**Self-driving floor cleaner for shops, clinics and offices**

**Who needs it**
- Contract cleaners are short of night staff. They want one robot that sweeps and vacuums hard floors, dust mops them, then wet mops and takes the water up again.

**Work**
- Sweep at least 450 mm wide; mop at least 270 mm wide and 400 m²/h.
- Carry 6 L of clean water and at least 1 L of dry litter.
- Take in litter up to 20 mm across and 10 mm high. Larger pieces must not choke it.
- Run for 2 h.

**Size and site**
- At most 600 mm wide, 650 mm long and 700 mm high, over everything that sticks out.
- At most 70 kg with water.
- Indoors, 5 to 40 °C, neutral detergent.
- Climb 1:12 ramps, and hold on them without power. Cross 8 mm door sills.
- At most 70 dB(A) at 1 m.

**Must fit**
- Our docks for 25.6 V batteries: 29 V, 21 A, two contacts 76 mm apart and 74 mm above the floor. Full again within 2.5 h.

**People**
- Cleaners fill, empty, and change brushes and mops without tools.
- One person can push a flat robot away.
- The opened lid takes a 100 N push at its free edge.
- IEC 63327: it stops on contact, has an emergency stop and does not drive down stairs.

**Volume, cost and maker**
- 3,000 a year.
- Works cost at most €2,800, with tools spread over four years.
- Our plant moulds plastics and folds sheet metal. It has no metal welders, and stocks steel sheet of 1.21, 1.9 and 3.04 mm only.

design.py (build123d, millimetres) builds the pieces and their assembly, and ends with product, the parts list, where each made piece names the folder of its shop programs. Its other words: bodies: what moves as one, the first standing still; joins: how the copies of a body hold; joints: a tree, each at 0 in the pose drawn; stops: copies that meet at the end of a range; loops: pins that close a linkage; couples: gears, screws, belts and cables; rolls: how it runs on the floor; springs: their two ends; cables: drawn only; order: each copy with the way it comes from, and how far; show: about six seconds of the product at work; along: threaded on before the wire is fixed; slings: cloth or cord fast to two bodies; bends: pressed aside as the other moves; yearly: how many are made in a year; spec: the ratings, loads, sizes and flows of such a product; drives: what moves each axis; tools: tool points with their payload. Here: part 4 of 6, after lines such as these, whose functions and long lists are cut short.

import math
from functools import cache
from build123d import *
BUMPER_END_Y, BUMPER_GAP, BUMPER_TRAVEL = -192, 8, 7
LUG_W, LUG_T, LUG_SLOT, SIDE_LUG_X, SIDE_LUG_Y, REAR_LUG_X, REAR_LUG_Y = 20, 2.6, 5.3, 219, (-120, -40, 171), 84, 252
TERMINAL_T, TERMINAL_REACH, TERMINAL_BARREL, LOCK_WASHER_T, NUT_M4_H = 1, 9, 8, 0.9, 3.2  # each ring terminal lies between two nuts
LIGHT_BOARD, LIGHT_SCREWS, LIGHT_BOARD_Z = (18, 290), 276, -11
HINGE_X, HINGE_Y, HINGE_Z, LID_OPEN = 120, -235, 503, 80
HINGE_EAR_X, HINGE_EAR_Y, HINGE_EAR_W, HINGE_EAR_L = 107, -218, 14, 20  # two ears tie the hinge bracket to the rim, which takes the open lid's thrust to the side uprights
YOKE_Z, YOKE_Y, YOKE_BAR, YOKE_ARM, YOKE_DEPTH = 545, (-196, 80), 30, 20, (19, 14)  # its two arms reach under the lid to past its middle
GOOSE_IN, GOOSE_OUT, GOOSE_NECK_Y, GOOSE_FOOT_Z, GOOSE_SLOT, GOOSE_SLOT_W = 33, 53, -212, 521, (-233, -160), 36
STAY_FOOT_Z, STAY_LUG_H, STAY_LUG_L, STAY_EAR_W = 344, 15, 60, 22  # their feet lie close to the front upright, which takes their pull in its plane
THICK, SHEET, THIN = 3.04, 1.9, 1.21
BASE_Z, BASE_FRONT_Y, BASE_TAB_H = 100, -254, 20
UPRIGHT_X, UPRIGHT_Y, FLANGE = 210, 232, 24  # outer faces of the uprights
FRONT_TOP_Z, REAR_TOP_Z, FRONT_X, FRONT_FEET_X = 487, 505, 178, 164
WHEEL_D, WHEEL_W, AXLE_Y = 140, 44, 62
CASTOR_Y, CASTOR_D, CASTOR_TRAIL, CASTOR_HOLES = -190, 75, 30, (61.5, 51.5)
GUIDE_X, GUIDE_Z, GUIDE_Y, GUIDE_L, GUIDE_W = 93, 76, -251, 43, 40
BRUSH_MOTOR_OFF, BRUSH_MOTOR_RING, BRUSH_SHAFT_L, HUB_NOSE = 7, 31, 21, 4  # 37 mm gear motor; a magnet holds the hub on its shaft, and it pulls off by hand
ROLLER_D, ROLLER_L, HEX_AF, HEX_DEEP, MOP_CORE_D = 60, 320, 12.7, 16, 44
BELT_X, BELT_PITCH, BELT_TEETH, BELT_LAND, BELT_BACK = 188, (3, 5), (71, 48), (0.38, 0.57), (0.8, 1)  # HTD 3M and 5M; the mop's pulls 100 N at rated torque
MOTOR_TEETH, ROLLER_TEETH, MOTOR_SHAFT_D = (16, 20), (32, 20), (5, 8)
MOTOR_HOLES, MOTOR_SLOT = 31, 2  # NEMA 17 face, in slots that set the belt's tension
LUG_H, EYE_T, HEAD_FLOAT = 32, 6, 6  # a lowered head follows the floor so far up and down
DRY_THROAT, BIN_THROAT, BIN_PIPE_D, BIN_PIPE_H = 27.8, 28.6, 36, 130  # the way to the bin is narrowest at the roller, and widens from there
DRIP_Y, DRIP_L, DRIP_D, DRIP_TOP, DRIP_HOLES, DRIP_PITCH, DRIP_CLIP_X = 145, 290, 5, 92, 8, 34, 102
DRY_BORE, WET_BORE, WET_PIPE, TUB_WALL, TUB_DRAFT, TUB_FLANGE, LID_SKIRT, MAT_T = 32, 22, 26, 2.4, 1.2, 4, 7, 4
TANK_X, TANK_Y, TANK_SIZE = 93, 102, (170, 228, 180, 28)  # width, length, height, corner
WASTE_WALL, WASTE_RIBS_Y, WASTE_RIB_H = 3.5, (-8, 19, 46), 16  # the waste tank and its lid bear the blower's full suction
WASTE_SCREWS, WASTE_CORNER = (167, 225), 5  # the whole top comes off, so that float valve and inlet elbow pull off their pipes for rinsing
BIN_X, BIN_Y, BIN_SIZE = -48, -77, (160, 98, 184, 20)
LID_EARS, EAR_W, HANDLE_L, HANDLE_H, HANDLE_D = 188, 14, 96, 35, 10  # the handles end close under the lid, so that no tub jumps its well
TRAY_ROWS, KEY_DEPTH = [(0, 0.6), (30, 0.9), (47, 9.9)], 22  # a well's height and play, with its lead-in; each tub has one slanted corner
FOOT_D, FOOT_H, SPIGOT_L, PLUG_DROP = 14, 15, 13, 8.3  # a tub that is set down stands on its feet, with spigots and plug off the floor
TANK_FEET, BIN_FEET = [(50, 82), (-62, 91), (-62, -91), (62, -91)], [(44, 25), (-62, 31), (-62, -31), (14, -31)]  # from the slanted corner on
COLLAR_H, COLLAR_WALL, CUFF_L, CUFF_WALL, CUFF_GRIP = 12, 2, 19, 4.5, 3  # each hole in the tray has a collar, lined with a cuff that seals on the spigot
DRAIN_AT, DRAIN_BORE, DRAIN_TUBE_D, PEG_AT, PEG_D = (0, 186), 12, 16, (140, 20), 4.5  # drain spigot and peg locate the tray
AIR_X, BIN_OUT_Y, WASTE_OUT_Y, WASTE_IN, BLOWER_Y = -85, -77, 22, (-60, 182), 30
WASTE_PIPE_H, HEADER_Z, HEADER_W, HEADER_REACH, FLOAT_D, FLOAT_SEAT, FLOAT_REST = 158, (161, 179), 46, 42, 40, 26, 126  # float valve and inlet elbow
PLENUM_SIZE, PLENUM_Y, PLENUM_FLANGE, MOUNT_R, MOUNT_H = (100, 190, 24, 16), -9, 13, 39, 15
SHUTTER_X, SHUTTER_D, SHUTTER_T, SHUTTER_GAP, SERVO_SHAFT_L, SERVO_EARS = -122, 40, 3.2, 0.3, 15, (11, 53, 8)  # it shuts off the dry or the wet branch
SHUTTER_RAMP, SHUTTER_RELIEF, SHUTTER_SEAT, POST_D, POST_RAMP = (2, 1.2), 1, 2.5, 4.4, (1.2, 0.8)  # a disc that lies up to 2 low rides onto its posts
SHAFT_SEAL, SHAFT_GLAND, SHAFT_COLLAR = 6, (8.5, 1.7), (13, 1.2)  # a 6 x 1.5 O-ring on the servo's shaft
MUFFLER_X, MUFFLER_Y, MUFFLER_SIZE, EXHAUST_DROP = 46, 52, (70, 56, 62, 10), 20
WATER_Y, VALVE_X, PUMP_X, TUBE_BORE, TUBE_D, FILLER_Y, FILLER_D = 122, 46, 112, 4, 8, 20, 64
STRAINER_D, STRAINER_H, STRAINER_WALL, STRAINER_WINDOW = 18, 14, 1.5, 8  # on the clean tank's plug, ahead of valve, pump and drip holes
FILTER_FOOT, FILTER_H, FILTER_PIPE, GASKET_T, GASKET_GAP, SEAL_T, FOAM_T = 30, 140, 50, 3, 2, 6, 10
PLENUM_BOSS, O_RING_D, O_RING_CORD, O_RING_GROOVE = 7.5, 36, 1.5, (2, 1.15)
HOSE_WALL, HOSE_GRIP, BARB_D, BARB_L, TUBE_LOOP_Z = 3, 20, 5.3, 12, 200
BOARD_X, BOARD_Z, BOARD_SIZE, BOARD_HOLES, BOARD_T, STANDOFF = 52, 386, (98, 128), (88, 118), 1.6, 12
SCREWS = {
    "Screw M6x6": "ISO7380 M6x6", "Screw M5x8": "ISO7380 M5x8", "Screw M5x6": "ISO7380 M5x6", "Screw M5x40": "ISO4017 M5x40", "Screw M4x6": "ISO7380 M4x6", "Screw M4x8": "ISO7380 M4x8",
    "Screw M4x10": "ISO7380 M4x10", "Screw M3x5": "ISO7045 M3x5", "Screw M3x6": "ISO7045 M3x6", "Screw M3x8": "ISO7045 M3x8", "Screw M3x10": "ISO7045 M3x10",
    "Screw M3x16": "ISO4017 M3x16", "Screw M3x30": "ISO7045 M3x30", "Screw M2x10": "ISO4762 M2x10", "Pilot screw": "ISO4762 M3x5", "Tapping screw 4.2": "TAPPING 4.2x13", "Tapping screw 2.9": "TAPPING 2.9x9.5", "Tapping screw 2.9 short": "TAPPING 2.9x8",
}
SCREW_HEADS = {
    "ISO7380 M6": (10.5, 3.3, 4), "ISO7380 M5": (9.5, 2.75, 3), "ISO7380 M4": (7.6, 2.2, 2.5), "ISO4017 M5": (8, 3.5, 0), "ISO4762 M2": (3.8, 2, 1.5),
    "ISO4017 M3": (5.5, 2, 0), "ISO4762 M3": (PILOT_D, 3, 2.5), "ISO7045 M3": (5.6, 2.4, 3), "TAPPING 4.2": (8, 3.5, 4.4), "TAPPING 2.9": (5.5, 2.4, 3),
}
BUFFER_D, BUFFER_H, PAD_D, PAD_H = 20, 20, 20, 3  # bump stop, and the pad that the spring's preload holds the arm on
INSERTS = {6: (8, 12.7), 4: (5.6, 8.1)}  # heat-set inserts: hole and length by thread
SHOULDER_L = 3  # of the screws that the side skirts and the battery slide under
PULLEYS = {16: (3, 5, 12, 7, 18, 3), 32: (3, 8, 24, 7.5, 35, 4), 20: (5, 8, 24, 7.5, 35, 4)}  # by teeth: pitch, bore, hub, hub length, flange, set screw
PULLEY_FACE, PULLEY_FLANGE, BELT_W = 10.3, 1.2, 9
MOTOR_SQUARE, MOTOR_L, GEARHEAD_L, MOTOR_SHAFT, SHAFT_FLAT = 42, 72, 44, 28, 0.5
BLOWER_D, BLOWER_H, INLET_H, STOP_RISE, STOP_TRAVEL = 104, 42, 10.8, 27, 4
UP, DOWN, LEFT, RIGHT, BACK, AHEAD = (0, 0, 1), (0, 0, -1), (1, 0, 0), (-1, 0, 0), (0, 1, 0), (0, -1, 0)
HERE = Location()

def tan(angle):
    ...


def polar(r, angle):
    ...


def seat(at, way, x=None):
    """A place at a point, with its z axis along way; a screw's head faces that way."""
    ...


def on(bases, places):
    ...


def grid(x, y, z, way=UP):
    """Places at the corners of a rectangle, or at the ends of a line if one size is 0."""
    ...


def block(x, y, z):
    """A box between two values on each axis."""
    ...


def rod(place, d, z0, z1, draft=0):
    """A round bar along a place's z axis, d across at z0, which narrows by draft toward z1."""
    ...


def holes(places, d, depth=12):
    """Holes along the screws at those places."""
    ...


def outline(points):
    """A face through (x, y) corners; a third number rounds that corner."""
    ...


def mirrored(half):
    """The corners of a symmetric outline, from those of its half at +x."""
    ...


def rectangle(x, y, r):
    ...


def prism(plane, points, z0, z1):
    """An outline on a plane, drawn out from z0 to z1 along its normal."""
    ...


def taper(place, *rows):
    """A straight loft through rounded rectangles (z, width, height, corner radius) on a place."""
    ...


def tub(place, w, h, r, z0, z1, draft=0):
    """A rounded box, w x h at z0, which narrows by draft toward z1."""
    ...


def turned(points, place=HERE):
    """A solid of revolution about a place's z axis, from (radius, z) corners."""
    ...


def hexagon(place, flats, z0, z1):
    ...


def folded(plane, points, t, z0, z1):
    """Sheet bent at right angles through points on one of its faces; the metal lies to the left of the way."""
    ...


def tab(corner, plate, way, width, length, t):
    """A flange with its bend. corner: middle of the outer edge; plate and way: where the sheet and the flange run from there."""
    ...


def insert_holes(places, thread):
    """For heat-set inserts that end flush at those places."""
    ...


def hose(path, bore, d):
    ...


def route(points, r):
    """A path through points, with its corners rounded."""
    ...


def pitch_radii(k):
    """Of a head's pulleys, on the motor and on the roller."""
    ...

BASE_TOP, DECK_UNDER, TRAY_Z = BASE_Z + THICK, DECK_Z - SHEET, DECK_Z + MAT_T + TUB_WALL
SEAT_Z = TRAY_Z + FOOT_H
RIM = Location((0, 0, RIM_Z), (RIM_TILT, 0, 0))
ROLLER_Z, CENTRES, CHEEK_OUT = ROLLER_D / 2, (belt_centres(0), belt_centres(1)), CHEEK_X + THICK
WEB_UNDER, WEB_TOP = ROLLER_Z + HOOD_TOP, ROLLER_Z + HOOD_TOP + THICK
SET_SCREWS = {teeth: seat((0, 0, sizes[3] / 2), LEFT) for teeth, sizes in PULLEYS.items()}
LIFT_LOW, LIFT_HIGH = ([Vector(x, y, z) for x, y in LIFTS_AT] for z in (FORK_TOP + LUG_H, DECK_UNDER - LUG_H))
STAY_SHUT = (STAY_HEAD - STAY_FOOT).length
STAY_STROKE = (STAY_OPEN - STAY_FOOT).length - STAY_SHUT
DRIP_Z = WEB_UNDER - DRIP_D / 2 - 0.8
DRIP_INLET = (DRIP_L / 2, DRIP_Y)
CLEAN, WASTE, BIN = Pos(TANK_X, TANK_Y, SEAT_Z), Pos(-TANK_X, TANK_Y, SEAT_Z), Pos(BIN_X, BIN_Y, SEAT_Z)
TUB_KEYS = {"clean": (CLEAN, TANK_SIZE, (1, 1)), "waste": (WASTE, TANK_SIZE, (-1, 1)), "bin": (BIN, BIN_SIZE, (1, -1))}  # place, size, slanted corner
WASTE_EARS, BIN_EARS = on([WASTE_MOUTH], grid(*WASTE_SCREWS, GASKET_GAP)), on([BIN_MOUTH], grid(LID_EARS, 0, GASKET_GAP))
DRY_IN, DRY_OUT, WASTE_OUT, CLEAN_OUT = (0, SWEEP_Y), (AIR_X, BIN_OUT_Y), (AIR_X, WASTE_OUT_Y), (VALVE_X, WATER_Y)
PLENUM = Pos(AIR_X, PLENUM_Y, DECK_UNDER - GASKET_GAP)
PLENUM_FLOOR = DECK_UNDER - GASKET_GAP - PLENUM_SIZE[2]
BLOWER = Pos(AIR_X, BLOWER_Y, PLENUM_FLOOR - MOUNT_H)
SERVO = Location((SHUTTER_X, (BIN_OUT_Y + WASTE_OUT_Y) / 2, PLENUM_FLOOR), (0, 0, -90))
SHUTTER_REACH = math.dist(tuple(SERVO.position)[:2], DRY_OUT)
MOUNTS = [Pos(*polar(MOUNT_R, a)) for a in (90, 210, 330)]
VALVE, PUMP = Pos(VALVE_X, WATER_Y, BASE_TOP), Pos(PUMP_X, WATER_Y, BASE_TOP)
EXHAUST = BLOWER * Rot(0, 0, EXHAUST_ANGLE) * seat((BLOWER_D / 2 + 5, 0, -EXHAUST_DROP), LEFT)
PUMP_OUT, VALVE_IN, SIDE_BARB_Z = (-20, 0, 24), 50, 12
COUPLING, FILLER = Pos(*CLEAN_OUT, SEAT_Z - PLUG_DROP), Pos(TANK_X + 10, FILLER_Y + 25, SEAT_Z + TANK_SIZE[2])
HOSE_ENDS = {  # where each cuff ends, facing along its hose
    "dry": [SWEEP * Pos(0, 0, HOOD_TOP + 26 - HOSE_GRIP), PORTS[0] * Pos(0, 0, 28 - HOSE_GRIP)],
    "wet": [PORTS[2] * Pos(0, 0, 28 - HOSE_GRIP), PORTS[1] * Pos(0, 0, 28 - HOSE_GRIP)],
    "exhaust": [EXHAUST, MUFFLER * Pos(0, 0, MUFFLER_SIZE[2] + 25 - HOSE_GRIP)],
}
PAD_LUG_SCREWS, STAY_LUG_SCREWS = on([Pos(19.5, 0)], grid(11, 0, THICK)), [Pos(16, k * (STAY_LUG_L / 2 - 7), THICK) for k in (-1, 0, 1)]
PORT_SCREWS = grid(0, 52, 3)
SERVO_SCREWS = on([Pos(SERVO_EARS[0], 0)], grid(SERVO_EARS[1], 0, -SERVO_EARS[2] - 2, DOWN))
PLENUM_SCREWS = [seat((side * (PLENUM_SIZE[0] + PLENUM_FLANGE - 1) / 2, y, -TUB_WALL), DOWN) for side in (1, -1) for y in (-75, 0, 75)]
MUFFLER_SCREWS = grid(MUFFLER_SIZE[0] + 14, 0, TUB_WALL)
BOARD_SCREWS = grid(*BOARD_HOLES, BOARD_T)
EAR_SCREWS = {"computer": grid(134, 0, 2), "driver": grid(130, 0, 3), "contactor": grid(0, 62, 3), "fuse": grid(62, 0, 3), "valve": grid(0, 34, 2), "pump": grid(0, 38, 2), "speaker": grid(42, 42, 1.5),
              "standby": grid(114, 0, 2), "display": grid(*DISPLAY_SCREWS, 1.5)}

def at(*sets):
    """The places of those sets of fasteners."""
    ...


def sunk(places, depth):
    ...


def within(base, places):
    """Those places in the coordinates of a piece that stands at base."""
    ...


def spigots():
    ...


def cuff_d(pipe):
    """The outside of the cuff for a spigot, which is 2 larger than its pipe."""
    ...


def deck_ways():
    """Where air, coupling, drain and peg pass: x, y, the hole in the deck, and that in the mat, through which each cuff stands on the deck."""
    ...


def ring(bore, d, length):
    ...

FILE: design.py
# Lid hinge


def make_hinge_bracket():
    """Each leg carries one of the lid's pins, and behind it an ear that lies under the rim."""
    top, y = HINGE_Z + 7, (HINGE_Y - 8, -UPRIGHT_Y + FLANGE)
    edge, root = HINGE_EAR_Y - HINGE_EAR_W / 2, -2 * THICK
    relief = [(edge - THICK, 0), (edge - THICK, root - THICK, 1.2), (edge, root - THICK, 1.2), (edge, root), (0, root), (0, 0)]
    with BuildPart() as bracket:
        add(folded(Plane.XZ, [(-HINGE_X, top), (-HINGE_X, FRONT_TOP_Z), (HINGE_X, FRONT_TOP_Z), (HINGE_X, top)], THICK, -y[1], -y[0]))
        add(prism(Plane.YZ, [(y[0], FRONT_TOP_Z - 1), (y[1], FRONT_TOP_Z - 1), (y[1], top, 5), (y[0], top, 6)], -HINGE_X, HINGE_X), mode=Mode.INTERSECT)
        add(RIM * prism(Plane.YZ, relief, -HINGE_X, HINGE_X), mode=Mode.SUBTRACT)
        add([RIM * tab((side * HINGE_X, HINGE_EAR_Y, 0), DOWN, (-side, 0, 0), HINGE_EAR_W, HINGE_EAR_L, THICK) for side in (1, -1)])
        add(holes(at("hinge pins"), 8) + holes(at("hinge bracket"), 4.5), mode=Mode.SUBTRACT)
        add(holes(at("hinge ears"), 4), mode=Mode.SUBTRACT)  # tapped
    return bracket.part


def make_lid_yoke():
    """A cross bar and two arms of angle section, each with a gooseneck in front."""
    x, (front, rear), inner = HINGE_X + 1 + THICK, YOKE_Y, HINGE_X + 1 + THICK - YOKE_ARM
    arc = lambda r, angle: (HINGE_Y + polar(r, angle)[0], HINGE_Z + polar(r, angle)[1])
    start, end = math.degrees(math.asin((GOOSE_FOOT_Z - HINGE_Z) / GOOSE_OUT)), math.degrees(math.acos((GOOSE_NECK_Y - HINGE_Y) / GOOSE_IN))
    under_arm = [(rear, YOKE_Z - YOKE_DEPTH[1]), (front + YOKE_BAR, YOKE_Z - YOKE_DEPTH[0])]
    with BuildPart() as yoke:
        with BuildSketch(Plane.YZ):  # the gooseneck passes round the rim's ridge
            with BuildLine():
                Polyline(arc(GOOSE_IN, end), (front, YOKE_Z - 2 * THICK - 1), (front, YOKE_Z + 1), (rear, YOKE_Z + 1), *under_arm, arc(GOOSE_OUT, start))
                ThreePointArc(arc(GOOSE_OUT, start), arc(GOOSE_OUT, -30), arc(GOOSE_OUT, -82))
                Line(arc(GOOSE_OUT, -82), arc(7.5, 200))
                ThreePointArc(arc(7.5, 200), arc(7.5, 110), arc(7.5, 28))
                Line(arc(7.5, 28), arc(GOOSE_IN, -48))
                ThreePointArc(arc(GOOSE_IN, -48), arc(GOOSE_IN, 0), arc(GOOSE_IN, end))
            make_face()
        extrude(amount=x, both=True)
        add(folded(Plane.XZ, [(x, HINGE_Z - 60), (x, YOKE_Z), (-x, YOKE_Z), (-x, HINGE_Z - 60)], THICK, -rear - 1, 300), mode=Mode.INTERSECT)
        add(prism(Plane.XY, mirrored([(inner, front + YOKE_BAR, 20), (inner, rear + 1)]), YOKE_Z - THICK, YOKE_Z), mode=Mode.SUBTRACT)
        add(holes(at("hinge pins", "stay head pins"), 6.2, 16) + holes(at("yoke"), 4.6), mode=Mode.SUBTRACT)
    return yoke.part


def make_stay_lug():
    with BuildPart() as part:
        add(prism(Plane.XY, rectangle((2 * THICK, 25), (-STAY_LUG_L / 2, STAY_LUG_L / 2), 3), 0, THICK))
        add(tab((0, 0, 0), LEFT, UP, STAY_EAR_W, STAY_LUG_H + 9, THICK))
        add([rod(seat((0, 0, STAY_LUG_H), LEFT), 6.2, -1, THICK + 1), *holes(STAY_LUG_SCREWS, 4.5)], mode=Mode.SUBTRACT)
    return part.part


# Tanks, dustbin and air ducts


def tub_foot(name):
    """Width, length and corner radius of a tub at its bottom."""
    w, l, h, r = TUB_KEYS[name][1]
    less = h * tan(TUB_DRAFT)
    return w - 2 * less, l - 2 * less, r - less


def key_cut(name, depth):
    """All that lies outside a tub's slanted corner, or outside a face so deep under it. In any other well, or turned round, the tub stands too high for the lid to shut."""
    (w, l, r), (x, y) = tub_foot(name), TUB_KEYS[name][2]
    back = r - (r - KEY_DEPTH) / math.sqrt(2)
    diagonal, toe = Plane((x * (w / 2 - back), y * (l / 2 - back), 0), x_dir=(x, y, 0), z_dir=(y, -x, 0)), depth * tan(22.5)
    return prism(diagonal, [(-depth - 30 * tan(1), toe - 30), (90, toe - 30), (90, toe + 60), (60 - depth, toe + 60), (-depth, toe)], -90, 90)


def standpipe(base, at, d, top, widening=False):
    """A pipe in a tub, with the tapered spigot under it that seals in the tray's cuff: its bodies, and its bore."""
    place = within(base, [Pos(*at, SEAT_Z)])[0]
    pipe, bore = (rod(place, BIN_PIPE_D, 0, top, 0.5), rod(place, BIN_THROAT, -SPIGOT_L, top, -0.5)) if widening else (rod(place, d, 0, top, 0.6), rod(place, d - 4.4, -SPIGOT_L, top, 0.6))
    return [pipe, rod(place, d + 2, 0, -SPIGOT_L, 5)], bore


def container(name, feet, pipes, t=TUB_WALL, corner=None):
    """An open tub with a flange, on four hollow feet; a tighter corner on the flange leaves room for screws."""
    base, (w, l, h, r), (sx, sy) = TUB_KEYS[name]
    feet = [Pos(sx * x, sy * y) for x, y in feet]
    with BuildPart() as part:
        add(tub(HERE, w, l, r, h, 0, TUB_DRAFT))
        fillet(part.edges().group_by(Axis.Z)[0], 6)
        add(key_cut(name, 0), mode=Mode.SUBTRACT)
        add(tub(HERE, w + 2 * TUB_FLANGE, l + 2 * TUB_FLANGE, corner or r + TUB_FLANGE, h, h - t, 2))
        room = tub(HERE, w - 2 * t, l - 2 * t, r - t, h, t, TUB_DRAFT)
        add(room.fillet(6 - t, room.edges().group_by(Axis.Z)[0]) - key_cut(name, t), mode=Mode.SUBTRACT)
        add([rod(foot, FOOT_D, 0, -FOOT_H, 0.6) for foot in feet])
        add([rod(foot, FOOT_D - 4.4, 0, -FOOT_H, -0.6) for foot in feet], mode=Mode.SUBTRACT)
        for bodies, bore in (standpipe(base, *pipe) for pipe in pipes):
            add(bodies)
            add(bore, mode=Mode.SUBTRACT)
    return part.part


def ear_bosses(ears):
    """For the inserts of a lid's thumb screws; their tops set the gasket's squeeze."""
    return [rod(ear, 10.4, -GASKET_GAP, end, 1) for ear in ears for end in (0, -INSERTS[4][1] - TUB_WALL)]


def make_waste_tank():
    ears = within(WASTE, WASTE_EARS)
    with BuildPart() as part:
        add(container("waste", TANK_FEET, [(WASTE_IN, WET_PIPE, WASTE_PIPE_H), (WASTE_OUT, DRY_BORE, WASTE_PIPE_H)], WASTE_WALL, WASTE_CORNER))
        add(ear_bosses(ears))
        add(insert_holes(ears, 4), mode=Mode.SUBTRACT)
    return part.part


def lid_ears(place, z0, z1):
    """An ear on each short side of a tub's mouth."""
    inner, tip = BIN_SIZE[0] / 2, (LID_EARS + EAR_W) / 2
    return [prism(Plane(place), [(side * inner, -EAR_W / 2), (side * tip, -EAR_W / 2, EAR_W / 2 - 1), (side * tip, EAR_W / 2, EAR_W / 2 - 1), (side * inner, EAR_W / 2)], z0, z1) for side in (1, -1)]


def make_dustbin():
    h, ears = BIN_SIZE[2], within(BIN, BIN_EARS)
    with BuildPart() as part:
        add(container("bin", BIN_FEET, [(DRY_IN, DRY_BORE, BIN_PIPE_H, True), (DRY_OUT, DRY_BORE, FILTER_PIPE)]))
        add(lid_ears(HERE, h - TUB_WALL, h) + ear_bosses(ears))
        add(insert_holes(ears, 4), mode=Mode.SUBTRACT)
    return part.part


def make_clean_tank():
    with BuildPart() as tank:
        add(container("clean", TANK_FEET, []))
        add(holes(within(CLEAN, [Pos(*CLEAN_OUT, SEAT_Z + TUB_WALL)]), 14), mode=Mode.SUBTRACT)  # for the coupling
    return tank.part


def make_tub_lid():
    """Its skirt goes over the dustbin's mouth, two thumb screws hold it, and its handle carries the bin."""
    (w, l, _, r), t = BIN_SIZE, TUB_WALL
    size = lambda grow: (w + 2 * grow, l + 2 * grow, r + grow)
    inner, outer = TUB_FLANGE + 0.4, TUB_FLANGE + 2.6
    with BuildPart() as lid:
        add(tub(HERE, *size(outer), 0, -LID_SKIRT, 1))
        add([tub(HERE, *size(inner), 0, -LID_SKIRT, -1), tub(HERE, LID_EARS, EAR_W + 3, 1, 0, -LID_SKIRT, -3)], mode=Mode.SUBTRACT)
        add([tub(HERE, *size(outer), 0, t, 1), *lid_ears(HERE, 0, t)])
        add([tub(Pos(x, 0), 1.8, l - 16, 0.5, 0, -LID_SKIRT, 1) for x in (-40, 0, 40)])  # ribs against the suction
        add(holes(grid(LID_EARS, 0, t) + grid(HANDLE_L, 0, t), 4.5), mode=Mode.SUBTRACT)
    return lid.part


def well(name, wall):
    """A tub's well in the tray, or with its wall."""
    w, l, r = tub_foot(name)
    rows = [(z - wall * (k == 0), w + 2 * (play + wall), l + 2 * (play + wall), r + play + wall) for k, (z, play) in enumerate(TRAY_ROWS)]
    return Pos(0, 0, -SEAT_Z) * TUB_KEYS[name][0] * (taper(HERE, *rows) - Pos(0, 0, FOOT_H) * key_cut(name, -TRAY_ROWS[0][1] - wall))


def make_tank_tray():
    """Three keyed wells; those of the tanks catch drips and spills, which a gutter leads to the drain, the only hole at floor level."""
    t, top, drain, through = TUB_WALL, TRAY_ROWS[-1][0], Pos(*DRAIN_AT), TRAY_Z - DECK_UNDER - 0.2
    tower, shelf = Pos(*CLEAN_OUT), FOOT_H - PLUG_DROP
    with BuildPart() as tray:
        add([*[well(name, t) for name in TUB_KEYS], tub(drain, 50, 14 + 2 * t, 2, -t, top, -1)])
        add([rod(drain, DRAIN_BORE + 0.6, -t, -through - 14, 0.6), rod(Pos(*PEG_AT), PEG_D, -t, -through, 1)])
        add([*[well(name, 0) for name in TUB_KEYS], tub(drain, 56, 14, 2, 0, top, -1), rod(drain, DRAIN_BORE - 2.6, 0, -through - 14, 0.6)], mode=Mode.SUBTRACT)
        add([rod(Pos(x, y), cuff_d(d) + 2 * COLLAR_WALL + 0.3, 0, COLLAR_H, 0.6) for x, y, d in spigots()] + [rod(tower, 25 + 2 * t, 0, shelf + t, 1)])
        add([rod(Pos(x, y), cuff_d(d) + 0.05, -t, COLLAR_H, -0.6) for x, y, d in spigots()], mode=Mode.SUBTRACT)
        add([rod(tower, 25, -t, shelf, 1), rod(tower, 20.5, shelf, shelf + t)], mode=Mode.SUBTRACT)  # the coupling's socket snaps into this tower
    return tray.part


def make_cuff(pipe):
    return ring(cuff_d(pipe) - 2 * CUFF_WALL, cuff_d(pipe), CUFF_L)


def tank_top(t, corner=None):
    """A plate over a tank's flange, and a rib that locates it."""
    w, l, _, r = TANK_SIZE
    with BuildPart() as top:
        add(tub(HERE, w + 2 * TUB_FLANGE, l + 2 * TUB_FLANGE, corner or r + TUB_FLANGE, 0, t, 0.5))
        add(tub(HERE, w - 2 * t - 0.8, l - 2 * t - 0.8, r - t - 0.4, 0, -5, 3))
        add(tub(HERE, w - 2 * t - 4.8, l - 2 * t - 4.8, r - t - 2.4, -5, 0, 1), mode=Mode.SUBTRACT)
    return top.part


def make_clean_tank_top():
    t, neck = TUB_WALL, Pos(FILLER.position.X - TANK_X, FILLER.position.Y - TANK_Y)
    with BuildPart() as top:
        add([tank_top(t), rod(neck, FILLER_D + 2 * t, t, 10, 1)])
        add([rod(neck, FILLER_D, 10, 0, 0.6), *holes(grid(HANDLE_L, 0, t), 4.5)], mode=Mode.SUBTRACT)
    return top.part


def make_waste_tank_top():
    """The waste tank's lid: four thumb screws draw it down on its gasket, and its handle carries the tank."""
    t = WASTE_WALL
    with BuildPart() as top:
        add(tank_top(t, WASTE_CORNER))
        add([tub(Pos(0, y), TANK_SIZE[0] - 2 * t - 3, 2.4, 0.6, 0, -WASTE_RIB_H, 0.6) for y in WASTE_RIBS_Y])  # ribs against the suction
        add(holes(grid(*WASTE_SCREWS, t) + grid(HANDLE_L, 0, t), 4.5), mode=Mode.SUBTRACT)
    return top.part


def flat_ring(w, l, r, width, t, places=()):
    with BuildPart() as gasket:
        with BuildSketch():
            RectangleRounded(w, l, r)
            RectangleRounded(w - 2 * width, l - 2 * width, r - width, mode=Mode.SUBTRACT)
        extrude(amount=t)
        if places:
            add(holes(places, PLENUM_BOSS + 0.1), mode=Mode.SUBTRACT)
    return gasket.part


def make_tub_gasket():
    w, l, _, r = BIN_SIZE
    return flat_ring(w + 2 * TUB_FLANGE, l + 2 * TUB_FLANGE, r + TUB_FLANGE, TUB_FLANGE + TUB_WALL, GASKET_T)


def make_waste_gasket():
    w, l, _, r = TANK_SIZE
    return flat_ring(w + 2 * TUB_FLANGE, l + 2 * TUB_FLANGE, r + TUB_FLANGE, TUB_FLANGE + WASTE_WALL, GASKET_T)


def make_plenum_gasket():
    (w, l, _, r), f = PLENUM_SIZE, PLENUM_FLANGE
    return flat_ring(w + 2 * f, l + 2 * f, r + f, f + TUB_WALL, GASKET_T, PLENUM_SCREWS)


def make_blower_seal():
    return ring(36, 58, SEAL_T)


def make_deck_mat():
    x, y0, y1 = TANK_X + TANK_SIZE[0] / 2 - 2, TANK_Y - TANK_SIZE[1] / 2, TANK_Y + TANK_SIZE[1] / 2 - 2
    x0, x1, y2 = BIN_X - BIN_SIZE[0] / 2 - 25, BIN_X + BIN_SIZE[0] / 2, BIN_Y - BIN_SIZE[1] / 2
    with BuildPart() as mat:
        add(prism(Plane.XY, [(x, y0, 26), (x, y1, 40), (-x, y1, 40), (-x, y0, 10), (x0, y0, 6), (x0, y2, 18), (x1, y2, 18), (x1, y0, 6)], 0, MAT_T))
        add([rod(Pos(x, y), d, 0, MAT_T) for x, y, _, d in deck_ways()], mode=Mode.SUBTRACT)
        add([rod(Pos(screw.position.X, screw.position.Y), 6, 0, MAT_T) for screw in at("ports", "plenum") + at("actuator lug")[:2]], mode=Mode.SUBTRACT)  # room for the screws' tips
    return mat.part


def port(bore):
    """A hose spigot under the deck, with the groove of a 36 x 1.5 O-ring."""
    r, (width, depth) = (O_RING_D + O_RING_CORD) / 2, O_RING_GROOVE
    groove = turned([(r - width / 2 - 0.03, 0), (r + width / 2 + 0.03, 0), (r + width / 2 - 0.03, depth), (r - width / 2 + 0.03, depth)])
    with BuildPart() as part:
        add(tub(HERE, 42, 64, 18, 0, 3, 0.5))
        add(rod(HERE, bore + 1.8, 3, 28, 0.6))  # it stretches the hose's cuff
        add([rod(HERE, bore - 3, 0, 28, 0.6), groove, *holes(PORT_SCREWS, 4.5)], mode=Mode.SUBTRACT)
    return part.part


def make_dry_port():
    return port(DRY_BORE)


def make_wet_port():
    return port(WET_BORE)


def make_plenum():
    (w, l, h, r), t, f = PLENUM_SIZE, TUB_WALL, PLENUM_FLANGE
    posts = [Pos(x - AIR_X, y - PLENUM_Y) * Pos(*polar(SHUTTER_D / 2 - 4, a)) for (x, y), angles in ((DRY_OUT, (0, 180)), (WASTE_OUT, (215, 325))) for a in angles]
    servo, shaft = within(PLENUM, sunk(at("servo"), 2)), within(PLENUM, [SERVO])[0]
    crest, (run, rise) = GASKET_GAP - SHUTTER_T - 2 * SHUTTER_GAP, POST_RAMP
    with BuildPart() as plenum:
        add(tub(HERE, w, l, r, 0, -h, 2))
        add(tub(HERE, w + 2 * f, l + 2 * f, r + f, 0, -t, 0.5))
        add([rod(screw, PLENUM_BOSS, -t, -t - GASKET_GAP, 2) for screw in PLENUM_SCREWS])  # they set the gasket's squeeze
        add(tub(HERE, w - 2 * t, l - 2 * t, r - t, 0, t - h, 2), mode=Mode.SUBTRACT)
        post = [(0, t - h), (POST_D / 2 + 0.25, t - h), (POST_D / 2, crest - rise), (POST_D / 2 - run, crest), (0, crest)]
        add([turned(post, place) for place in posts])  # they bear the shutter against the suction
        add(rod(shaft, SHAFT_COLLAR[0], t, t + SHAFT_COLLAR[1], 5))
        add([rod(screw, 6.4, 0, -SERVO_EARS[2], -0.6) for screw in servo])
        add([rod(screw, 2.3, 0, -SERVO_EARS[2], 0.3) for screw in servo] + [rod(shaft, 6.6, 0, t + SHAFT_COLLAR[1]), rod(shaft, SHAFT_GLAND[0], 0, SHAFT_GLAND[1])], mode=Mode.SUBTRACT)
        add(holes(PLENUM_SCREWS + within(PLENUM, at("mounts")), 4.5, 6) + holes(within(PLENUM, [BLOWER * Pos(0, 0, MOUNT_H + t)]), 36), mode=Mode.SUBTRACT)
    return plenum.part


def make_shutter():
    """A disc on a springy arm, which swings under the deck from the dry port to the wet one while the blower rests. Only the disc comes near the deck."""
    top, foot, seat_z = DECK_UNDER - PLENUM_FLOOR - SHUTTER_GAP, TUB_WALL + SHAFT_COLLAR[1] + 0.6, SERVO_SHAFT_L + SHUTTER_SEAT
    r, (run, rise), arm, sole = SHUTTER_D / 2, SHUTTER_RAMP, top - SHUTTER_RELIEF, top - SHUTTER_T
    with BuildPart() as shutter:
        with BuildSketch(Plane.XY.offset(arm)):
            with Locations((SHUTTER_REACH / 2, 0)):
                SlotCenterToCenter(SHUTTER_REACH, 15)
        extrude(amount=sole - arm)
        add(turned([(0, sole), (r - run, sole), (r, sole + rise), (r, arm), (r - SHUTTER_RELIEF, top), (0, top)], Pos(SHUTTER_REACH, 0)))
        add(rod(HERE, 11.6, sole, foot, 1))
        with BuildSketch(Plane.XY.offset(SERVO_SHAFT_L)):  # slides onto a 6 mm D shaft, 5.5 over the flat
            Circle(3.02)
            with Locations((0, 4.52)):
                Rectangle(8, 4, mode=Mode.SUBTRACT)
        extrude(amount=foot - SERVO_SHAFT_L, taper=-0.55, mode=Mode.SUBTRACT)
        add([rod(HERE, 6.4, seat_z, arm, -1), rod(HERE, 3.4, SERVO_SHAFT_L, seat_z)], mode=Mode.SUBTRACT)
    return shutter.part


def make_muffler():
    (w, l, h, r), t = MUFFLER_SIZE, TUB_WALL
    with BuildPart() as muffler:
        add([tub(HERE, w, l, r, 0, h, 1), tub(HERE, w + 26, 18, 8, 0, t, 2), rod(HERE, DRY_BORE + 0.3, h, h + 25, 0.5)])
        add([tub(HERE, w - 2 * t, l - 2 * t, r - t, 0, h - t, 1), rod(HERE, DRY_BORE - 4.2, h - t, h + 25, 0.5), *holes(MUFFLER_SCREWS, 4.5)], mode=Mode.SUBTRACT)
    return muffler.part


def make_muffler_foam():
    (w, l, _, r), t = MUFFLER_SIZE, TUB_WALL + 0.9
    return flat_ring(w - 2 * t, l - 2 * t, r + 3, 10, FOAM_T)


def board(size, screws, d=3.2):
    with BuildPart() as part:
        with BuildSketch():
            RectangleRounded(*size, 3)
        extrude(amount=BOARD_T)
        add(holes(screws, d), mode=Mode.SUBTRACT)
    return part.part


def make_power_board():
    return board(BOARD_SIZE, BOARD_SCREWS)


def make_control_board():
    return board(BOARD_SIZE, BOARD_SCREWS)


def make_light_board():
    return board(LIGHT_BOARD, grid(0, LIGHT_SCREWS, BOARD_T))


# Bought: fasteners and small parts


def solid_of(*shapes, less=()):
    """A simple bought part from its bodies and what is cut from them."""
    with BuildPart() as part:
        add(list(shapes))
        if less:
            add(list(less), mode=Mode.SUBTRACT)
    return part.part


def make_screw(name):
    kind, length = SCREWS[name].split("x")
    (head, h, drive), r, length = SCREW_HEADS[kind], float(kind.split()[1].strip("M")) / 2, float(length)
    tip = [(0.2 * r, -length), (r, 1.6 * r - length)] if kind.startswith("TAPPING") else [(0.77 * r, -length), (r, 0.24 * r - length)]
    if kind.startswith("ISO4017"):
        return solid_of(turned([(0, -length), *tip, (r, 0), (0, 0)]), hexagon(HERE, head, 0, h))
    crown = {"ISO7380": [(head / 2, 0.15 * h), (0.45 * head, 0.4 * h), (0.21 * head, h)], "ISO4762": [(head / 2, 0.9 * h), (0.45 * head, h)]}.get(kind[:7], [(head / 2, 0.5 * h), (0.3 * head, h)])
    cross = [block((-a / 2, a / 2), (-b / 2, b / 2), (h / 2, h)) for a, b in ((drive, drive / 4), (drive / 4, drive))]
    return solid_of(turned([(0, -length), *tip, (r, 0), (head / 2, 0), *crown, (0, h)]), less=[hexagon(HERE, drive, 0.45 * h, h)] if kind[:7] in ("ISO7380", "ISO4762") else cross)


def make_nut(d, flats, h, collar=0):
    return solid_of(hexagon(HERE, flats, 0, h), rod(HERE, flats - 0.6, 0, h + collar), less=[rod(HERE, d, 0, h + collar)])


def make_clip(groove, d):
    return solid_of(rod(HERE, d, 0, 0.7), less=[rod(HERE, groove, 0, 0.7), prism(Plane.XY, [(0, -0.42 * groove), (d, -0.55 * groove), (d, 0.55 * groove), (0, 0.42 * groove)], 0, 0.7)])


def make_pin(grip):
    r, end = 2.97, -grip - 2.6
    return solid_of(turned([(0, 1.5), (4.6, 1.5), (5, 1.1), (5, 0), (r, 0), (r, -grip), (2.5, -grip), (2.5, -grip - 0.75), (r, -grip - 0.75), (r, end + 0.5), (r - 0.5, end), (0, end)]))


def make_bush(bore, length, flange):
    r = bore / 2 + 0.02
    return solid_of(turned([(r, 1), (flange / 2, 1), (flange / 2, 0), (bore / 2 + 1, 0), (bore / 2 + 1, 1.5 - length), (bore / 2 + 0.7, 1 - length), (r, 1 - length)]))


def make_guide_rod():
    shoulder = GUIDE_L + BUMPER_TRAVEL
    return solid_of(rod(HERE, 6, -11, 0), rod(HERE, 7.98, 0, shoulder), rod(HERE, 13, shoulder, shoulder + 5.5), less=[hexagon(HERE, 4, shoulder + 2, shoulder + 5.5)])


def make_thumb_screw():
    knurl = prism(Plane.XY, [polar(8 - 0.4 * (k % 2), k * 7.5) for k in range(48)], 6, 9.5)
    return solid_of(turned([(0, -8), (1.55, -8), (2, -7.5), (2, 0), (4, 0), (4, 6), (0, 6)]), knurl)


def make_shoulder_screw():
    """Its shoulder seats on the base plate, and leaves the lug free under its head."""
    head = SHOULDER_L - LUG_T
    return solid_of(turned([(0, -LUG_T - 4), (2, -LUG_T - 4), (2, -LUG_T), (2.5, -LUG_T), (2.5, head), (4.5, head), (4.5, head + 2.5), (0, head + 2.5)]), less=[hexagon(HERE, 2.5, head + 0.5, head + 2.5)])


def make_insert(thread):
    return solid_of(*insert_holes([HERE], thread), less=[rod(HERE, thread, 0, -INSERTS[thread][1])])  # its knurl, 0.7 over the hole, melts in


def make_ring_terminal():
    barrel = Pos(TERMINAL_REACH, 0)
    return solid_of(rod(HERE, 9, 0, TERMINAL_T), block((0, TERMINAL_REACH), (-3, 3), (0, TERMINAL_T)), rod(barrel, 6.4, 0, TERMINAL_BARREL), less=[rod(HERE, 4.3, 0, TERMINAL_T)])

def make_handle():
    path = route([(side * HANDLE_L / 2, 0, z) for side, z in ((-1, 0), (-1, HANDLE_H - HANDLE_D / 2), (1, HANDLE_H - HANDLE_D / 2), (1, 0))], 16)
    with BuildPart() as handle:
        with BuildSketch(Plane(path @ 0, z_dir=path % 0)):
            Circle(HANDLE_D / 2)
        sweep(path=path)
        add(holes(grid(HANDLE_L, 0, 0, DOWN), 4, 10), mode=Mode.SUBTRACT)
    return handle.part


def make_buffer():
    return solid_of(rod(HERE, BUFFER_D, 0, BUFFER_H), rod(HERE, 6, -18, 0))


def make_mount():
    return solid_of(rod(HERE, 15, 0, MOUNT_H), rod(HERE, 4, -10, 0), less=[rod(HERE, 4, MOUNT_H - 5, MOUNT_H)])


def make_grommet(t):
    return solid_of(turned([(7.5, 1.5), (12.5, 1.5), (12.5, 0), (10, 0), (10, -t), (11.2, -t), (10, -t - 1.5), (7.5, -t - 1.5)]))


def make_o_ring(bore):
    return solid_of(Solid.make_torus((bore + O_RING_CORD) / 2, O_RING_CORD / 2))


def make_p_clip():
    axis = seat((0, 0, DRIP_Z - WEB_UNDER), LEFT)
    return solid_of(rod(axis, DRIP_D + 1.6, -5, 5), block((-5, 5), (-15, 0), (-0.8, 0)), less=[rod(axis, DRIP_D, -5, 5), rod(Pos(0, -10), 4.3, -1, 0)])


def make_hose_clip(bore):
    d = bore + 2 * HOSE_WALL
    return solid_of(rod(HERE, d + 1.6, 4, 14), block((d / 2, d / 2 + 3.5), (-3, 3), (4, 14)), less=[rod(HERE, d, 4, 14)])


# Bought: wheels, motors and drive parts


def make_hub_stator():
    shaft = rod(HERE, 14, -18, 0) & block((-6, 6), (-7, 7), (-18, 0))
    return solid_of(shaft, turned([(0, 0), (11, 0), (11, 4), (10, 4), (10, 15), (50, 15), (50, 35), (10, 35), (10, 41), (0, 41)]), less=[rod(HERE, 8, -18, -12)])


def make_hub_rotor():
    r, end = WHEEL_D / 2 - 12, 4 + WHEEL_W
    return solid_of(turned([(10.05, 4.2), (r, 4.2), (r, end - 2), (r - 5, end - 2), (24, end), (0, end), (0, 41.2), (10.05, 41.2), (10.05, 36), (16, 36), (16, 42), (50.5, 40), (50.5, 9), (10.05, 11)]))


def make_tyre():
    r = WHEEL_D / 2
    return solid_of(turned([(r - 12, 4), (r, 4, 6), (r, 4 + WHEEL_W, 6), (r - 12, 4 + WHEEL_W)]))


CASTOR_AXLE = seat((-CASTOR_TRAIL, 0, CASTOR_D / 2 - BASE_Z), BACK)


def make_castor_plate():
    king_pin = turned([(0, -2), (23, -2), (23, -6.5), (5, -6.5), (5, -14.1), (7.4, -14.1), (5, -16.5), (0, -16.5)])
    return solid_of(tub(HERE, 77, 67, 6, 0, -2.5), king_pin, less=holes(grid(*CASTOR_HOLES, 0), 6.6))


def make_castor_fork():
    x, _, z = CASTOR_AXLE.position
    legs = folded(Plane.YZ, [(18.5, z - 12), (18.5, -11.5), (-18.5, -11.5), (-18.5, z - 12)], 2.5, -50, 30)
    legs &= prism(Plane.XZ, [(25, -10), (-25, -10), (x - 12, z - 10, 9), (x + 8, z - 10, 9), (25, -18)], -20, 20)
    return solid_of(legs, rod(HERE, 50, -11.5, -6.6), rod(CASTOR_AXLE, 8, -21, 21), rod(CASTOR_AXLE, 13, 18.5, 21), rod(CASTOR_AXLE, 13, -21, -18.5), less=[rod(HERE, 10.2, -15, -6)])


def make_castor_wheel():
    r = CASTOR_D / 2
    half = [(4.1, 15.8), (9, 15.8), (9, 5), (r - 12, 5), (r - 9, 12.5), (r, 12.5, 4)]
    return solid_of(turned([*half, *[(p[0], -p[1], *p[2:]) for p in reversed(half)]], CASTOR_AXLE))


BRUSH_MOTOR_THREADS = [Pos(0, -BRUSH_MOTOR_OFF) * Pos(*polar(BRUSH_MOTOR_RING / 2, a)) for a in range(30, 360, 60)]


def make_brush_motor():
    can = Pos(0, -BRUSH_MOTOR_OFF)
    terminals = [can * block((x - 0.25, x + 0.25), (-1.5, 1.5), (-60.8, -54)) for x in (-11, 11)]
    return solid_of(rod(can, 37, -24, 0), rod(can, 34.5, -54.8, -24), rod(can, 10, -57.3, -54), rod(HERE, 12, 0, 6), *terminals, less=[rod(HERE, 6.06, -6, 6), *holes(BRUSH_MOTOR_THREADS, 3, 4)])


def make_d_shaft(end, tapped=False):
    hole = [rod(HERE, 3, end - 6, end)] if tapped else []
    return solid_of(turned([(0, -5.9), (3, -5.9), (3, end - 0.5), (2.5, end), (0, end)]), less=[block((-3, 3), (2.5, 3), (end - 12, end)), *hole])


def make_servo():
    middle, pitch, drop = SERVO_EARS
    return solid_of(tub(Pos(middle, 0), 44, 22, 3, 0, -30), tub(Pos(middle, 0), pitch + 9, 10, 4.5, -drop, -drop - 2), less=[rod(HERE, 6.06, -6, 0), *holes(SERVO_SCREWS, 3.2, 2)])


def make_roller_motor(k):
    gearhead = k * GEARHEAD_L
    body = [tub(HERE, MOTOR_SQUARE, MOTOR_SQUARE, 4, z0, z1) for z0, z1 in ((0, -gearhead - 9), (-gearhead - 48, -gearhead - MOTOR_L))]
    stack = tub(HERE, MOTOR_SQUARE - 1, MOTOR_SQUARE - 1, 9, -gearhead - 9, -gearhead - 48)
    return solid_of(*body, stack, rod(HERE, 22, 0, 2), less=[rod(HERE, MOTOR_SHAFT_D[k] + 0.06, -20, 2), *holes(grid(MOTOR_HOLES, MOTOR_HOLES, 0), 3, 4.5)])


def make_motor_shaft(k):
    r = MOTOR_SHAFT_D[k] / 2
    return solid_of(turned([(0, -19.9), (r, -19.9), (r, MOTOR_SHAFT - 0.5), (r - 0.5, MOTOR_SHAFT), (0, MOTOR_SHAFT)]), less=[block((r - SHAFT_FLAT, r + 1), (-r, r), (6, MOTOR_SHAFT))])


def make_pulley(teeth):
    pitch, bore, hub, hub_l, flange, screw = PULLEYS[teeth]
    r, face, first = teeth * pitch / (2 * math.pi) - BELT_LAND[BELT_PITCH.index(pitch)], hub_l + PULLEY_FLANGE, 0 if teeth in MOTOR_TEETH else 180 / teeth
    with BuildPart() as pulley:
        with BuildSketch(Plane.XY.offset(face)):
            Circle(r)
            with PolarLocations(r, teeth, first):
                Polygon(*[(x * pitch / 3, y * pitch / 3) for x, y in ((0.3, 1.15), (-1.25, 0.65), (-1.25, -0.65), (0.3, -1.15))], align=None, mode=Mode.SUBTRACT)
        extrude(amount=PULLEY_FACE)
        add([rod(HERE, hub, 0, hub_l), rod(HERE, flange, hub_l, face), rod(HERE, flange, face + PULLEY_FACE, face + PULLEY_FACE + PULLEY_FLANGE)])
        add([rod(HERE, bore, 0, 30), rod(SET_SCREWS[teeth], screw, 0, hub)], mode=Mode.SUBTRACT)
    return pulley.part


def make_set_screw(d, length):
    return solid_of(turned([(0, -length), (0.38 * d, -length), (d / 2, 0.12 * d - length), (d / 2, 0), (0, 0)]), less=[hexagon(HERE, d / 2, -d / 2, 0)])


def on_belt(k, s, h):
    """The point that lies s along a head's belt from the middle of the motor's pulley, and h outside its pitch line."""
    small, large = pitch_radii(k)
    a = math.asin((large - small) / CENTRES[k])
    wrap, run = small * (math.pi / 2 - a), CENTRES[k] * math.cos(a)
    along = min(max(abs(s) - wrap, 0), run)
    turn = math.pi - min(abs(s), wrap) / small - max(abs(s) - wrap - run, 0) / large
    if along == run:
        x, y = CENTRES[k] + (large + h) * math.cos(turn), (large + h) * math.sin(turn)
    else:
        x, y = (small + h) * math.cos(turn) + along * math.cos(a), (small + h) * math.sin(turn) + along * math.sin(a)
    return x, y if s >= 0 else -y


def make_timing_belt(k):
    pitch, teeth = BELT_PITCH[k], BELT_TEETH[k]
    tooth = [(s * pitch / 3, h * pitch / 3 - BELT_LAND[k]) for s, h in ((-0.95, 0), (-0.55, -1.1), (0.55, -1.1), (0.95, 0))]
    with BuildPart() as belt:
        with BuildSketch():
            for x, r in zip((0, CENTRES[k]), pitch_radii(k)):
                with Locations((x, 0)):
                    Circle(r + BELT_BACK[k])
            make_hull()
            Polygon(*[on_belt(k, (n - teeth // 2) * pitch + s, h) for n in range(teeth) for s, h in tooth][::-1], align=None, mode=Mode.SUBTRACT)
        extrude(amount=BELT_W / 2, both=True)
    return belt.part


def roller_sockets():
    return [hexagon(HERE, HEX_AF + 0.2, side * ROLLER_L / 2, side * (ROLLER_L / 2 - HEX_DEEP - 0.5)) for side in (1, -1)]


def make_brush_roller():
    r, end = ROLLER_D / 2, ROLLER_L / 2 - 5
    star = outline([polar(radius, a + turn) for a in range(0, 360, 60) for radius, turn in ((18, -9), (r, -5), (r, 5), (18, 9))])
    rows = [Solid.extrude_linear_with_rotation(star, (0, 0, 0), (0, 0, side * end), side * 60) for side in (1, -1)]
    return solid_of(*rows, *[rod(HERE, 44, side * end, side * ROLLER_L / 2) for side in (1, -1)], less=roller_sockets())


def make_mop_roller():
    return solid_of(rod(HERE, MOP_CORE_D, -ROLLER_L / 2, ROLLER_L / 2), less=roller_sockets())


def make_mop_sleeve():
    end = ROLLER_L / 2 - 4
    return solid_of(turned([(MOP_CORE_D / 2, -end), (ROLLER_D / 2, -end, 4), (ROLLER_D / 2, end, 4), (MOP_CORE_D / 2, end)]))


def eye(neck):
    """A flat eye for a 6 mm pin along z, with its neck toward +x."""
    return solid_of(rod(HERE, 12, -EYE_T / 2, EYE_T / 2), block((0, neck), (-4.8, 4.8), (-EYE_T / 2, EYE_T / 2)), less=[rod(HERE, 6.1, -EYE_T, EYE_T)])


ALONG_X = seat((0, 0, 0), LEFT, BACK)
ACTUATORS = [seat(at, LEFT, DOWN) for at in LIFT_HIGH]
ACTUATOR_OUT = LIFT_HIGH[0].Z - LIFT_LOW[0].Z
LONG_NECK = 24  # it clears the lug's top with the pin at the foot of its slot, and the lid's gooseneck
STAY_TUBE_END, STAY_GUIDE, STAY_PISTON = 101, 14, 6


def make_actuator_case(lift):
    tube = ACTUATOR_OUT - lift - LONG_NECK - 2
    return solid_of(eye(13), tub(ALONG_X * Pos(12, 0), 52, 27, 13, 13, 40), rod(ALONG_X, 22, 40, tube), rod(ALONG_X * Pos(25, 0), 24, 40, 88), less=[rod(ALONG_X, 12.2, 42, tube)])


def make_actuator_rod(lift):
    return solid_of(Location((ACTUATOR_OUT, 0, 0), (0, 0, 180)) * eye(LONG_NECK), rod(ALONG_X, 12, 43 + lift, ACTUATOR_OUT - LONG_NECK))


def make_stay_tube():
    guide = STAY_TUBE_END - STAY_GUIDE
    return solid_of(eye(LONG_NECK), turned([(0, LONG_NECK), (7.5, LONG_NECK, 3), (7.5, STAY_TUBE_END, 1.5), (3.1, STAY_TUBE_END), (3.1, guide), (6.5, guide), (6.5, LONG_NECK + 6), (0, LONG_NECK + 6)], ALONG_X))


def make_stay_rod():
    """Its piston meets the rod's guide when the lid is open."""
    piston = STAY_TUBE_END - STAY_GUIDE - STAY_STROKE
    return solid_of(Location((STAY_SHUT, 0, 0), (0, 0, 180)) * eye(16), rod(ALONG_X, 6, piston, STAY_SHUT - 16), rod(ALONG_X, 12.8, piston - STAY_PISTON, piston))


# Bought: air and water


def make_blower_case():
    r, outlet = BLOWER_D / 2, within(BLOWER, [EXHAUST])[0]
    case = turned([(18, INLET_H), (29, INLET_H), (29, 0), (r, 0, 3), (r, -BLOWER_H, 3), (35, -BLOWER_H), (35, -BLOWER_H - 55, 4), (0, -BLOWER_H - 55), (0, -BLOWER_H + 2), (18, -BLOWER_H + 2)])
    room = [rod(HERE, BLOWER_D - 6, -12, 4 - BLOWER_H), rod(HERE, 36, 0, 4 - BLOWER_H), rod(HERE, 8.1, 0, -BLOWER_H - 20), rod(outlet, DRY_BORE - 4, -14, HOSE_GRIP)]
    return solid_of(case, rod(outlet, DRY_BORE + 0.3, -10, HOSE_GRIP), less=room + holes(MOUNTS, 4, 11))


def make_impeller():
    vanes = [Rot(0, 0, a) * prism(Plane.XY, [(16, 0), (17, -1), (36, 22), (35, 23)], 6 - BLOWER_H, 16 - BLOWER_H) for a in range(0, 360, 40)]
    return solid_of(rod(HERE, 88, 4.1 - BLOWER_H, 6 - BLOWER_H), rod(HERE, 8, -BLOWER_H - 19.9, 14 - BLOWER_H), *vanes)


def make_filter():
    top = FILTER_FOOT + FILTER_H
    pleats = prism(Plane.XY, [polar(31 if k % 2 else 24, k * 7.5) for k in range(48)], FILTER_FOOT + 8, top - 6)
    caps = [rod(HERE, 66, z, z + 8) for z in (FILTER_FOOT, top - 8)]
    return solid_of(pleats, *caps, less=[rod(HERE, DRY_BORE - 0.08, 0, FILTER_PIPE, 0.6), rod(HERE, 26, 0, 60), rod(HERE, 42, FILTER_PIPE + 2, top - 6)])


def header(pipe, mouth, *bodies, less=()):
    """A duct that is pushed onto a standpipe of the waste tank, and opens downward beside it."""
    (low, high), middle, length = HEADER_Z, Pos(HEADER_REACH / 2, 0), HEADER_REACH + HEADER_W
    duct = [rod(HERE, pipe + 1, WASTE_PIPE_H - 18, low), tub(middle, length, HEADER_W, HEADER_W / 2 - 0.5, low, high)]
    room = [rod(HERE, pipe - 0.08, 0, WASTE_PIPE_H, 0.6), rod(HERE, pipe - 6, WASTE_PIPE_H, low + 2), rod(Pos(HEADER_REACH, 0), mouth, FLOAT_REST, low + 2)]
    return solid_of(*duct, *bodies, less=[*room, tub(middle, length - 4, HEADER_W - 4, HEADER_W / 2 - 2.5, low + 2, high - 2), *less])


def make_float_valve():
    """The ball rises in its cage and shuts the suction before the water gets there; mesh covers the cage's windows"""
    cage, floor = Pos(HEADER_REACH, 0), FLOAT_REST - FLOAT_D / 2
    windows = [cage * Rot(0, 0, turn) * block((-HEADER_W / 2, HEADER_W / 2), (-10, 10), (floor, HEADER_Z[0] - 2)) for turn in (45, 135)]
    return header(DRY_BORE, FLOAT_SEAT, rod(cage, HEADER_W - 1, floor - 2, HEADER_Z[0]), less=[rod(cage, FLOAT_D + 1, floor, HEADER_Z[0]), *windows])


def make_inlet_elbow():
    """It turns the jet down, at the far end from the suction."""
    return header(WET_PIPE, WET_PIPE, rod(Pos(HEADER_REACH, 0), WET_PIPE + 4, WASTE_PIPE_H - 14, HEADER_Z[0]))


def hose_ends(name):
    return [place.position for place in HOSE_ENDS[name]]


def make_dry_hose():
    return hose(Edge.make_line(*hose_ends("dry")), DRY_BORE, DRY_BORE + 2 * HOSE_WALL)


def make_wet_hose():
    foot, head = hose_ends("wet")
    return hose(route([foot, foot + Vector(0, 0, 110), head - Vector(0, 0, 55), head], 60), WET_BORE, WET_BORE + 2 * HOSE_WALL)


def make_exhaust_hose():
    start, end = hose_ends("exhaust")
    return hose(route([start, Vector(end.X, end.Y, start.Z), end], 40), DRY_BORE, DRY_BORE + 2 * HOSE_WALL)


def barb(place):
    return rod(place, BARB_D, -1, BARB_L)


def make_tank_plug():
    """The water enters it through a strainer; mesh covers the cage's windows"""
    floor = PLUG_DROP + TUB_WALL
    catch, cage, inside = floor - TUB_WALL - 0.05, Pos(0, 0, floor + 3), STRAINER_H - STRAINER_WALL
    plug = turned([(2, floor + 3), (10, floor + 3), (10, floor), (7, floor), (7, catch), (7.35, catch), (6, floor - 5), (6, -3.5), (4.5, -5), (2, -5)])
    windows = [cage * Rot(0, 0, turn) * block((-STRAINER_D, STRAINER_D), (-STRAINER_WINDOW / 2, STRAINER_WINDOW / 2), (0, inside)) for turn in (0, 90)]
    return solid_of(plug, rod(cage, STRAINER_D, 0, STRAINER_H), less=[rod(cage, STRAINER_D - 2 * STRAINER_WALL, 0, inside), *windows])


def make_tank_socket():
    return solid_of(turned([(6, TUB_WALL + 1.2), (13, TUB_WALL + 1.2), (13, TUB_WALL), (10, TUB_WALL), (10, -0.05), (10.7, -0.05), (9, -5), (9, -20), (BARB_D / 2, -20), (BARB_D / 2, -20 - BARB_L), (1.7, -20 - BARB_L), (1.7, -14.5), (6, -14.5)]))


def make_filler_cap():
    cap = turned([(0, -1), (FILLER_D / 2, -1), (FILLER_D / 2, 10), (FILLER_D / 2 + 6, 10), (FILLER_D / 2 + 6, 15, 2), (0, 15)])
    return solid_of(cap, less=[rod(HERE, FILLER_D - 5, -1, 12), rod(HERE, 1.5, 12, 15)])  # with a breather hole


def make_valve():
    outlet = seat((10, 0, SIDE_BARB_Z), LEFT)
    bodies = [tub(HERE, 20, 44, 4, 0, 2), tub(HERE, 20, 22, 2, 2, 20), rod(HERE, 20, 20, VALVE_IN), barb(Pos(0, 0, VALVE_IN)), barb(outlet)]
    return solid_of(*bodies, less=[rod(HERE, 3.4, SIDE_BARB_Z - 2, VALVE_IN + BARB_L), rod(outlet, 3, -10, BARB_L), *holes(EAR_SCREWS["valve"], 4.5)])


def make_pump():
    inlet, outlet = seat((-26, 0, SIDE_BARB_Z), RIGHT), Pos(*PUMP_OUT)
    bodies = [tub(HERE, 20, 47, 4, 0, 2), tub(Pos(-6, 0), 40, 28, 3, 0, PUMP_OUT[2]), rod(HERE, 27, PUMP_OUT[2], PUMP_OUT[2] + 40), barb(inlet), barb(outlet)]
    return solid_of(*bodies, less=[rod(inlet, 3, -6, BARB_L), rod(outlet, 3.4, SIDE_BARB_Z - PUMP_OUT[2] - 2, BARB_L), *holes(EAR_SCREWS["pump"], 4.5)])


def make_supply_tube():
    return hose(Edge.make_line((*CLEAN_OUT, BASE_TOP + VALVE_IN + 2), (*CLEAN_OUT, SEAT_Z - PLUG_DROP - 22)), TUBE_BORE, TUBE_D)


def make_link_tube():
    return hose(Edge.make_line((VALVE_X + 12, WATER_Y, BASE_TOP + SIDE_BARB_Z), (PUMP_X - 28, WATER_Y, BASE_TOP + SIDE_BARB_Z)), TUBE_BORE, TUBE_D)


def make_drip_tube():
    start = (PUMP * Pos(*PUMP_OUT)).position
    return hose(route([start + Vector(0, 0, 2), (start.X, start.Y, TUBE_LOOP_Z), (*DRIP_INLET, TUBE_LOOP_Z), (*DRIP_INLET, DRIP_TOP - 10)], 3 * TUBE_D), TUBE_BORE, TUBE_D)


def make_drain_tube():
    return hose(Edge.make_line((*DRAIN_AT, BASE_Z - 1), (*DRAIN_AT, DECK_UNDER - 1)), DRAIN_BORE, DRAIN_TUBE_D)


def make_end_cap():
    return solid_of(rod(HERE, DRIP_D + 1.5, -1.5, 8), less=[rod(HERE, DRIP_D - 0.3, 0, 8)])


# Bought: electrics


def plug_pins(place, d):
    return [rod(pin, d, 0, -8) for pin in on([place], grid(16, 0, 0))]
